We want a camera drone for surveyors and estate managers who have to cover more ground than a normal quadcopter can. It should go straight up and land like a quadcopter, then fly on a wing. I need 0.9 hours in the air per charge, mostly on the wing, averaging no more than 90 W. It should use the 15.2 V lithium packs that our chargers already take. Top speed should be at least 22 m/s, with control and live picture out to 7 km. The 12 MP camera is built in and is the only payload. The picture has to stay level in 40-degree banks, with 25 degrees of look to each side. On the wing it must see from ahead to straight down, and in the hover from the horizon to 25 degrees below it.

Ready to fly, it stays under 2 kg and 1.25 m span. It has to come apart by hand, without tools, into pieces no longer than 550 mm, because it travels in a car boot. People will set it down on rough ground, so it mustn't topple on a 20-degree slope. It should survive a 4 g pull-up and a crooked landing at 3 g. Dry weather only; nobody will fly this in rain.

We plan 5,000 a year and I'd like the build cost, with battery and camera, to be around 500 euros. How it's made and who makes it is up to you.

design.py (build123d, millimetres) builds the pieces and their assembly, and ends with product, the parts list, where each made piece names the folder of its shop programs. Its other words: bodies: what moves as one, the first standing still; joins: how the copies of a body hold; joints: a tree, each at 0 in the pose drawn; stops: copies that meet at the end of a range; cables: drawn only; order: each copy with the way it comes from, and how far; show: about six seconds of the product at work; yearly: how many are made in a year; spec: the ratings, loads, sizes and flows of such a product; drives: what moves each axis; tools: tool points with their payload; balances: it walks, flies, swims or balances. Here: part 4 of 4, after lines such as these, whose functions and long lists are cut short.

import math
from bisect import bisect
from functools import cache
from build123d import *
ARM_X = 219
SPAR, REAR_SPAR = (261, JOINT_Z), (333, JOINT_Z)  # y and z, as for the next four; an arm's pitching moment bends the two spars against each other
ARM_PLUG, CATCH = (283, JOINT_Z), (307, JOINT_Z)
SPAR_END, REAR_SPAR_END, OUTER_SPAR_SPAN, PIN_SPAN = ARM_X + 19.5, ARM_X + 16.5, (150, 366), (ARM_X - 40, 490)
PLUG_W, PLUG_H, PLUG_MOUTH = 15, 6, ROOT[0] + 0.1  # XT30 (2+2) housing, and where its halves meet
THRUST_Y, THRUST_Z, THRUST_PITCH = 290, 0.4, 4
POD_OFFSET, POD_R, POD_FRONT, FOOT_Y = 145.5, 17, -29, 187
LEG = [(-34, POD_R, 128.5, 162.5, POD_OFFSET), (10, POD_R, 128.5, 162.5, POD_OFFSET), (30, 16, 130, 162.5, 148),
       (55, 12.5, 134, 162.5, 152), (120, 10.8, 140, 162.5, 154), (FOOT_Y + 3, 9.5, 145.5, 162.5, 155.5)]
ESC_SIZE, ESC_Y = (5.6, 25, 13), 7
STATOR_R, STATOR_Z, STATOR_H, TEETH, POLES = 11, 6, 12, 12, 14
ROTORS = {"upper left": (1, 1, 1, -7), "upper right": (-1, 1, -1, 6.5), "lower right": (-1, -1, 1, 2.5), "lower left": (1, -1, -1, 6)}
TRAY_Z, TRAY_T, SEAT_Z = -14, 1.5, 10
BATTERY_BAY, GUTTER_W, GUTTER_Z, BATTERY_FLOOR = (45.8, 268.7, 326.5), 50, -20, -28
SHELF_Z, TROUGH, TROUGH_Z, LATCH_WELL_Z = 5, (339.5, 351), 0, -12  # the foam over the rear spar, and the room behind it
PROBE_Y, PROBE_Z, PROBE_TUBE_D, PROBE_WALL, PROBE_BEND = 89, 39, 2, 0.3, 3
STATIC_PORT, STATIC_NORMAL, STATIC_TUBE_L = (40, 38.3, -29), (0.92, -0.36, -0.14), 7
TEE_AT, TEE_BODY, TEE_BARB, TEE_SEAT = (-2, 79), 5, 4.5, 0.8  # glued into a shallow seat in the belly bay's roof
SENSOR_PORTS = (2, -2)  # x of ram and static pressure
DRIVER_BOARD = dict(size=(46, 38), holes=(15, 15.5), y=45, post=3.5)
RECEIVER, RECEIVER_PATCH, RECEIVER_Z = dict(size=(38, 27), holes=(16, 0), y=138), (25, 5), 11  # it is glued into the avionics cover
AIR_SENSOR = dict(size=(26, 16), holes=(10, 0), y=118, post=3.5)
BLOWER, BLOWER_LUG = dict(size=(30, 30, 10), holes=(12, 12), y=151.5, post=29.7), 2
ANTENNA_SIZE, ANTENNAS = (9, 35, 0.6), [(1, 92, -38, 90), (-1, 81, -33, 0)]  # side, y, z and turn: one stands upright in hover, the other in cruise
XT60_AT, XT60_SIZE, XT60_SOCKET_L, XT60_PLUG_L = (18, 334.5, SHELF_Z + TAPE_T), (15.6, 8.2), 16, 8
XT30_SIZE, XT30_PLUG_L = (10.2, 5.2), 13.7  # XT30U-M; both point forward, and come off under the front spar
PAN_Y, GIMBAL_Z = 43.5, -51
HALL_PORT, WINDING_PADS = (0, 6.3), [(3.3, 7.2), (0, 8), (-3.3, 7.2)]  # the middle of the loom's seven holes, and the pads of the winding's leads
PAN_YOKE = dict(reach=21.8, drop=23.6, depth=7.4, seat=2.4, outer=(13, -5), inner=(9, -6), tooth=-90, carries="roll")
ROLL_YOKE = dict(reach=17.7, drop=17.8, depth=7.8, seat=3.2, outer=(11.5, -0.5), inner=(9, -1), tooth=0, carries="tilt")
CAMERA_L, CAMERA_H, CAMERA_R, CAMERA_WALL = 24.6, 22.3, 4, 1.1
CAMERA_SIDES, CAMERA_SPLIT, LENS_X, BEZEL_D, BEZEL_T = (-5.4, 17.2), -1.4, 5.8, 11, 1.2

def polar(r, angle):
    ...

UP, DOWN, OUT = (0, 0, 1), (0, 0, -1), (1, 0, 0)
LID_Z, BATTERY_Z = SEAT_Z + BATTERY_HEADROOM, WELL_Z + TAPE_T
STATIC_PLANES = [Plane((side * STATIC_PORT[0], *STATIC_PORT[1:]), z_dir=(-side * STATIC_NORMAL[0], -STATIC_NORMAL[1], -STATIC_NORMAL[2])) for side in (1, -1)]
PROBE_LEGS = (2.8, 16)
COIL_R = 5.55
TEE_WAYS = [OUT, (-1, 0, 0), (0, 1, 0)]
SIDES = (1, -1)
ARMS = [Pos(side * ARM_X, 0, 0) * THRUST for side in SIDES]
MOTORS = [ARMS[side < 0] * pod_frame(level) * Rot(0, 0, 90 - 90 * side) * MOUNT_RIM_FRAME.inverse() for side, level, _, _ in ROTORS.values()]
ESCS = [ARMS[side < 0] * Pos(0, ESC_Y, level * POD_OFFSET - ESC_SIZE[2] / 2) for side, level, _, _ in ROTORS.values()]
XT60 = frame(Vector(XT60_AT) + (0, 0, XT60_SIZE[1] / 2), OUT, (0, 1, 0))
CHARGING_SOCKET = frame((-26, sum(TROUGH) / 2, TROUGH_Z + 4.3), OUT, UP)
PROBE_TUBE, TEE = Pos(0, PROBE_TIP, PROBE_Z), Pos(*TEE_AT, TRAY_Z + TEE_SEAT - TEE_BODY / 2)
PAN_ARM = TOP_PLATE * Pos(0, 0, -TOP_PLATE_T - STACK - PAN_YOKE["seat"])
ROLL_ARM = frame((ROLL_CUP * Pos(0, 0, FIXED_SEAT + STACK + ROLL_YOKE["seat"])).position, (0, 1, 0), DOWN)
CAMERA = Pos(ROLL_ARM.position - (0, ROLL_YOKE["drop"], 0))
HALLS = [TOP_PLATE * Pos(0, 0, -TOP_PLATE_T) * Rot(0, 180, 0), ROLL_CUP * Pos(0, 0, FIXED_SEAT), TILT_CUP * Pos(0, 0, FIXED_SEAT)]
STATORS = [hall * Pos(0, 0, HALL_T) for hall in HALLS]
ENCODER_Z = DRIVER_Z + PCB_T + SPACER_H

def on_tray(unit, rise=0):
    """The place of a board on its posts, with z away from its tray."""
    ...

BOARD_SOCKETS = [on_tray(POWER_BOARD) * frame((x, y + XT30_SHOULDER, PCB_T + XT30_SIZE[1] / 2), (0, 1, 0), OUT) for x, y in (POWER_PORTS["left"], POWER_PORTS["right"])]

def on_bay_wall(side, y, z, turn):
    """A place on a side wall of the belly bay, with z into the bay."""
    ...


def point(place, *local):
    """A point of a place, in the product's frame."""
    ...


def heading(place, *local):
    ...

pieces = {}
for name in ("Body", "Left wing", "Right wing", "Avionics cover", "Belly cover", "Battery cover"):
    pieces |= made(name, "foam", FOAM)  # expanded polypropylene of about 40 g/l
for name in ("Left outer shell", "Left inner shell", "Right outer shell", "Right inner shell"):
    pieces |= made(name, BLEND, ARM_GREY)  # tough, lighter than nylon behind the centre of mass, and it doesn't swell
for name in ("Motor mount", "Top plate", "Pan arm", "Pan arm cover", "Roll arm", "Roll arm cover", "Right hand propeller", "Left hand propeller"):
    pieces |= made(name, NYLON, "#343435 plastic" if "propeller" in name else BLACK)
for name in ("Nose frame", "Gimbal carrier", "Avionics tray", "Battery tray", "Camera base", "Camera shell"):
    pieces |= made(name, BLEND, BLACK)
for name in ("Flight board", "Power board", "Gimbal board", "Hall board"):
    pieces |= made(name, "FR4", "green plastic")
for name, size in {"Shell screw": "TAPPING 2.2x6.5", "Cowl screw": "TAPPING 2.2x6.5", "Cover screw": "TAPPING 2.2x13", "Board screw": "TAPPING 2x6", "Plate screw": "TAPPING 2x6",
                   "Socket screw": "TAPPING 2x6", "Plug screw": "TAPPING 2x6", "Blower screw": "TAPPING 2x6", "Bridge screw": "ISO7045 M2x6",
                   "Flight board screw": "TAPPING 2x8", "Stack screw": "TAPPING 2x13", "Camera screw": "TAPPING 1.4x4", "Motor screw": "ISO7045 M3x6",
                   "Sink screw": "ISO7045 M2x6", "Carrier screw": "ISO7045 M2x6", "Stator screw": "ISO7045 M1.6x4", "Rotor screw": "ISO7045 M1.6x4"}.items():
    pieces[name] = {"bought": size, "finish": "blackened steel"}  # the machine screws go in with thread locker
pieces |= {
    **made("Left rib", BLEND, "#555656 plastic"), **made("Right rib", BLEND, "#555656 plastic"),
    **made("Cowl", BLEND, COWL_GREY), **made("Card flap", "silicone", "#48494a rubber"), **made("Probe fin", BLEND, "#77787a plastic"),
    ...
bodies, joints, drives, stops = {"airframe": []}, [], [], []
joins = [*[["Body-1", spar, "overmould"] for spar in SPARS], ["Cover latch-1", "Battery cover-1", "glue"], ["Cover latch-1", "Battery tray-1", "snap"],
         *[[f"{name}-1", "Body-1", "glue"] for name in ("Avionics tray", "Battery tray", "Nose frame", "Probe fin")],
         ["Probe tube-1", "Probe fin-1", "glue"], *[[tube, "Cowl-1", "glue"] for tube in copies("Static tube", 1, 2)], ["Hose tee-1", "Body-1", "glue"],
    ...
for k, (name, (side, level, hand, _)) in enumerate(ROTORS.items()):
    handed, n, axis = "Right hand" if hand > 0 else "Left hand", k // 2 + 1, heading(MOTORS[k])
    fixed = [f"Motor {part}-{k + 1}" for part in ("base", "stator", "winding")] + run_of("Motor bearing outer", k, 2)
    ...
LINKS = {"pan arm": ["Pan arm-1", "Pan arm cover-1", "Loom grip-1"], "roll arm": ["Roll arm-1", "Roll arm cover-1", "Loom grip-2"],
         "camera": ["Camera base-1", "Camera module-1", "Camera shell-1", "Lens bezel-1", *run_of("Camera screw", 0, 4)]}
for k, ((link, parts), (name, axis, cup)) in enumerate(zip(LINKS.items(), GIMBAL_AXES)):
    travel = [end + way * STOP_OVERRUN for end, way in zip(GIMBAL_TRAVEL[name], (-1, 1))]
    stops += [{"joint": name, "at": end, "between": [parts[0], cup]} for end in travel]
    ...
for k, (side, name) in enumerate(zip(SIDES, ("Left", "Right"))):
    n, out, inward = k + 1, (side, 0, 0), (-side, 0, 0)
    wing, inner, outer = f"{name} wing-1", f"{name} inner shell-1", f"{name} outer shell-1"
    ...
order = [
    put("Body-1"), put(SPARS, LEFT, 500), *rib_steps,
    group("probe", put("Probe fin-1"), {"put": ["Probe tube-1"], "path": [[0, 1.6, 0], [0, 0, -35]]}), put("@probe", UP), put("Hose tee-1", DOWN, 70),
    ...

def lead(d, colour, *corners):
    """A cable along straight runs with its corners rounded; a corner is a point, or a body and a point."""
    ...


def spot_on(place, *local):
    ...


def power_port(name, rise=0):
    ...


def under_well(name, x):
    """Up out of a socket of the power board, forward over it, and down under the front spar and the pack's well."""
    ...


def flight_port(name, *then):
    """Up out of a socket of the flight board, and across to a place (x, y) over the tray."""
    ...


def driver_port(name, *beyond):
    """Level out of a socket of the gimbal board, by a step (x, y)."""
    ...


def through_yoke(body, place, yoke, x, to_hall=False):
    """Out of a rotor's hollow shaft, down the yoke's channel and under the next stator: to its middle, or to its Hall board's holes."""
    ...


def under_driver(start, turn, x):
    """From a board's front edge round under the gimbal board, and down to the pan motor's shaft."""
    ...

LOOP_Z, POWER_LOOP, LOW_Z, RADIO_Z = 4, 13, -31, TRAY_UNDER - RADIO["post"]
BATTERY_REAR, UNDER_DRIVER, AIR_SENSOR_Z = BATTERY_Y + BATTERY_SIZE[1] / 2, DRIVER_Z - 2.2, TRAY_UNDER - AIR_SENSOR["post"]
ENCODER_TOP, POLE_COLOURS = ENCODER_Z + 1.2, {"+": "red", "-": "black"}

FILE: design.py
# Rails
#   Pack, 15.2 V (17.4 V full), 46 A at the peak: XT60, 14 AWG, the power board's shunts; an XT30 on the board, 16 AWG and an XT30 (2+2) to each arm (23 A); 18 AWG to each speed controller.
#   The pack's own board cuts a short; a 5 A fuse on the power board feeds both converters.
#   9 V 3 A, the power board's first converter: radio (0.55 A) and gimbal board (three motors, 1.8 A at the peak, and 0.35 A for its converter).
#   5 V 2 A, its second converter: the radio's blower (0.12 A, always on), flight board (0.3 A), and through that the satellite receiver and the airspeed sensor.
#   No two supply leads have the same plug: radio 2 ways, blower 3, flight board 4, gimbal board 5.
#   5 V 1 A, the gimbal board's converter: video encoder and camera (0.5 A).
#   3.3 V 0.3 A, a regulator each on the flight board and the gimbal board: processors, inertial sensor, barometer, Hall sensors.
# Drivers and inputs
#   Each rotor: a 30 A speed controller in its pod, three phase leads, throttle from the flight board through the XT30's signal pins; it senses back-EMF and has no encoder or brake.
#   Each controller holds its motor to 15 A by its own current sensor (unlimited, a full pack would drive 27 A); that takes 11.5 V, so 11.5 A from the pack.
#   Each gimbal motor: a three-phase driver on the gimbal board; one loom of seven cores (three phases, supply, two angle signals) to its Hall board, where the winding's leads end too.
#   Camera: a micro-coax loom through all three hollow shafts to the video encoder, whose stream goes to the radio. The radio sends at a tenth of its power until the motors are armed.
#   Satellite receiver with compass, airspeed sensor, radio, gimbal board, current and voltage sense: one keyed lead each to the flight board.
#   Stopping: the throttle held down stops the motors; the XT60 is the only switch.
# Fitting
#   The main socket's leads are soldered to the power board on the bench. Each arm socket comes with its leads, whose XT30 plug passes the stub's channel.
#   The gimbal's looms are laid before each motor is screwed on: the camera's with its plugs (Hirose DF56, which passes a 2.8 bore), the motors' with crimped contacts that are housed afterwards.
# The small plugs on the boards are not drawn: each lead ends at its socket
CHARGING_Y, XT60_Z, OVER_SPAR = CHARGING_SOCKET.position.Y, XT60.position.Z, (SEAT_Z + LID_Z) / 2
cables = [lead(3, "black", (-25, BATTERY_REAR, OVER_SPAR), (-25, 272, OVER_SPAR), (-37.5, 315, 8), (-37.5, CHARGING_Y, 8), CHARGING_SOCKET.position - (2, 0, 0), CHARGING_SOCKET.position)]
GUTTER_X, TURN_Y = GUTTER_W - 2.5, SPAR[0] - 0.5  # where the leads run along the bay's sides, and across under the front spar
for (pole, colour), aside, x, high in zip(POLE_COLOURS.items(), (3.6, -3.6), (-20.5, -16), (XT60_Z, SHELF_Z + 1.9)):
    pad_at, y = power_port(f"battery {pole}"), XT60_AT[1] + aside
    cables += [lead(3.5, colour, (x, BATTERY_REAR, OVER_SPAR), (x, 272, OVER_SPAR), (x, 310, XT60_Z), (x, y, XT60_Z), spot_on(XT60, aside, 0, -XT60_PLUG_L)),
               lead(3.5, colour, spot_on(XT60, aside, 0, XT60_SOCKET_L), (GUTTER_X, y, high), (GUTTER_X, pad_at.Y, high), (pad_at.X, pad_at.Y, high), pad_at)]
for side, name, arm, plug_at in zip(SIDES, ("left", "right"), ARMS, BOARD_SOCKETS):
    for k, (d, thin, colour, aside, z) in enumerate([(1.6, 1.2, "white", None, -16.5), (2.6, 2.1, "red", -2.5, -17.5), (2.6, 2.1, "black", 2.5, -21)]):
        y, x = ARM_PLUG[0] + 4.5 * (k - 1), side * (GUTTER_X - 0.5 if aside else GUTTER_W - 0.9)
        if aside:
            at = spot_on(plug_at, aside, 0, XT30_PLUG_L)
            start = [at, (at.X, TURN_Y, z), (x, TURN_Y, z)]
        else:
            start = [*flight_port(name, side * 33, 169), (side * 33, 169, -20), (side * 44, 240, z - 0.5), (x - side, 266, z), (x, 272, z)]
        cables.append(lead(d, colour, *start, (x, y, z), (x, y, 0), (side * 80, y, ARM_PLUG[1]), (side * (ARM_X - PLUG_MOUTH - 12), y, ARM_PLUG[1])))
        for level in SIDES:
            along = 8 + 4 * k
            cables.append(lead(thin, colour, (side * (ARM_X - PLUG_MOUTH + 9), y, ARM_PLUG[1]), (side * ARM_X, y, ARM_PLUG[1]), spot_on(arm, 0, y - THRUST_Y, level * 30),
                               spot_on(arm, 0, along, level * 115), spot_on(arm, 0, along, level * (POD_OFFSET - ESC_SIZE[2] / 2))))
for motor, esc in zip(MOTORS, ESCS):
    for k in (-1, 0, 1):
        across_pod = heading(motor, 0, 1, 0)[2] * k * 3 + ESC_SIZE[2] / 2
        cables.append(lead(1.3, "black", spot_on(esc, 0, -ESC_SIZE[1] / 2, across_pod), spot_on(esc, 0, -ESC_SIZE[1] / 2 - 3, across_pod),
                           spot_on(motor, 10, 1.35 * k, -7), spot_on(motor, 10, 1.35 * k, STATOR_Z - 1.4)))
cables += [
    lead(2, "white", *flight_port("power", -30, 165), (-30, 165, -25), (-39.5, 182, -25), (-39.5, 275, -25), (-36, 305, -8), power_port("flight", POWER_LOOP), power_port("flight")),
    lead(2, "white", *flight_port("receiver", -8, 165), (10, 165, LOOP_Z), (10, RECEIVER["y"], LOOP_Z), (10, RECEIVER["y"], RECEIVER_Z)),  # slack enough to lift the cover
    lead(1.6, "white", *flight_port("airspeed", 31, 150), (31, 150, -22), (21, 135, -22), (7, 131.5, AIR_SENSOR_Z - 0.6), (7, AIR_SENSOR["y"] + 8, AIR_SENSOR_Z - 0.6)),
    lead(1.6, "white", *flight_port("radio", -31, 150), (-31, 150, -22), (-14, 172, -28), (-14, 172, RADIO_Z)),
    lead(1.6, "white", *flight_port("gimbal", 30.5, 144.5), (30.5, 144.5, LOW_Z), *driver_port("flight", 0, 25)[::-1]),
    lead(1.6, "red", *under_well("radio", 2), (2, 190, LOW_Z + 1), (2, 190, RADIO_Z)),
    lead(1.4, "red", *under_well("blower", -4.5), (-12, 176, LOW_Z - 1), (-13, 152, LOW_Z - 1), spot_on(on_tray(BLOWER), 13, 0.5, 0)),
    lead(2, "red", *under_well("gimbal", 5.5), (8, 196, LOW_Z), (5, 135, LOW_Z), *driver_port("power", 0, 25)[::-1]),
    lead(1.8, "black", (-11, DRIVER_BOARD["y"] + 19, ENCODER_Z + 0.6), (-11, 100, -30), (-6.5, 135, -30), (-9, 168, -27), (-9, 168, RADIO_Z)),
    lead(1, "white", *driver_port("encoder", 7, 0), (26.5, 40, ENCODER_TOP + 1), (26.5, 33, ENCODER_TOP + 1), (19, 33, ENCODER_TOP + 0.5)),
    *[lead(1.1, "grey", (side * 4, 162, RADIO_Z), (side * 4, 162, -23), (side * 27, 146, -27.5), (side * 31, 112, z), spot_on(on_bay_wall(side, y, z, 0), 0, 0, 1.1)) for side, y, z, _ in ANTENNAS],
]
# Silicone hoses: ram air from the fin, and static pressure from both flanks through the tee
RAM_FOOT = spot_on(PROBE_TUBE, 0, PROBE_LEGS[0] + PROBE_BEND, -PROBE_BEND - PROBE_LEGS[1])
RAM_INLET, STATIC_INLET = (Vector(x, AIR_SENSOR["y"] - 11, AIR_SENSOR_Z - 5) for x in SENSOR_PORTS)
TEE_ENDS = [TEE.position + Vector(way) * (TEE_BODY / 2 + TEE_BARB) for way in TEE_WAYS]
cables += [lead(3, "white", RAM_FOOT, RAM_FOOT - (0, 0, 6), (RAM_INLET.X, RAM_FOOT.Y, -8), (RAM_INLET.X, RAM_FOOT.Y, RAM_INLET.Z), RAM_INLET),
           lead(3, "white", TEE_ENDS[2], TEE_ENDS[2] + (0, 3, 0), STATIC_INLET - (0, 4, 0), STATIC_INLET)]
for side, port, end in zip(SIDES, STATIC_PLANES, TEE_ENDS):
    cables.append(lead(3, "white", port.offset(STATIC_TUBE_L).origin, port.offset(STATIC_TUBE_L + 5).origin, (side * 19, 63, -24.5), (side * 18.5, end.Y, end.Z), end))
LOOM_D, LOOM_PITCH = 1, 1.05
PAN_PORT, PAN_LOOP = driver_port("pan", -6.5, 0)

cables += [
    lead(LOOM_D, "black", PAN_PORT, PAN_LOOP, (PAN_LOOP.X, PAN_LOOP.Y, UNDER_DRIVER), (-20, PAN_LOOP.Y, UNDER_DRIVER), (0, PAN_Y + HALL_PORT[1], UNDER_DRIVER), spot_on(HALLS[0], *HALL_PORT, 0)),
    lead(LOOM_D, "black", *under_driver(*driver_port("roll", 0, -7.5), 0), *through_yoke("pan arm", PAN_ARM, PAN_YOKE, 0, to_hall=True)),
    lead(LOOM_D, "black", *under_driver(*driver_port("tilt", 0, -7.5), LOOM_PITCH), *through_yoke("pan arm", PAN_ARM, PAN_YOKE, LOOM_PITCH),
         ("pan arm", spot_on(STATORS[1], LOOM_PITCH, 0, 3)), *through_yoke("roll arm", ROLL_ARM, ROLL_YOKE, LOOM_PITCH, to_hall=True)),
    lead(LOOM_D, "black", *under_driver(Vector(-10, 29, ENCODER_TOP + 0.5), Vector(-10, 21.5, ENCODER_TOP + 0.5), -LOOM_PITCH), *through_yoke("pan arm", PAN_ARM, PAN_YOKE, -LOOM_PITCH),
         ("pan arm", spot_on(STATORS[1], -LOOM_PITCH, 0, 3)), *through_yoke("roll arm", ROLL_ARM, ROLL_YOKE, -LOOM_PITCH),
         ("roll arm", spot_on(STATORS[2], 0, 0, 4)), ("camera", spot_on(CAMERA, LENS_X - 7, 0, 0))),
]
for body, stator_at in zip(("airframe", *LINKS), STATORS):  # each winding's three leads
    for spot, coil in zip(WINDING_PADS, (polar(COIL_R, angle) for angle in (40, 80, 120))):
        cables.append(lead(0.3, "red", *[(body, spot_on(stator_at, *at, z)) for at, z in ((spot, 0), (spot, 1.2), (coil, 1.4), (coil, 2.5))]))


def flight(turns, seconds, **gimbal):
    return {"move": {**{name: 360 * turns for name in ROTORS}, **gimbal}, "seconds": seconds, "steady": True}


product = {
    "name": "VTOL fixed-wing quadcopter",
    "yearly": 5000,
    "pieces": pieces, "bodies": bodies, "joins": joins, "joints": joints, "stops": stops, "drives": drives, "cables": cables, "order": order,
    "tools": [{"on": "Camera module-1", "at": point(CAMERA, LENS_X, -CAMERA_L / 2, 0), "payload_kg": 0}],  # the built-in camera is the whole payload
    "balances": True,
    "show": [flight(2, 1, pan=25, tilt=20), flight(5, 1.2, pan=-25, tilt=-30), flight(8, 1.2, pan=0, tilt=-110), flight(11, 1.2, roll=35, tilt=-45),
             flight(13, 0.8, roll=-35, tilt=0), flight(15, 0.8, roll=0)],
    "spec": {"grams": 1750, "size": [1100, 502, 336], "volts": 15.2, "watts": 90, "run_hours": 0.9,
             "loads": [{"on": "Motor mount-1", "newtons": 9, "way": heading(MOTORS[0]), "at": point(MOTORS[0])},
                       {"on": "Wing spar-1", "newtons": 20, "way": list(UP), "at": point(Pos(OUTER_SPAR_SPAN[1] - 10, *SPAR))},
                       {"on": "Left outer shell-1", "newtons": 56, "way": heading(ARMS[0], 0, -1, 0), "at": point(ARMS[0], 3, FOOT_Y, LEG[-1][4])}]},
}
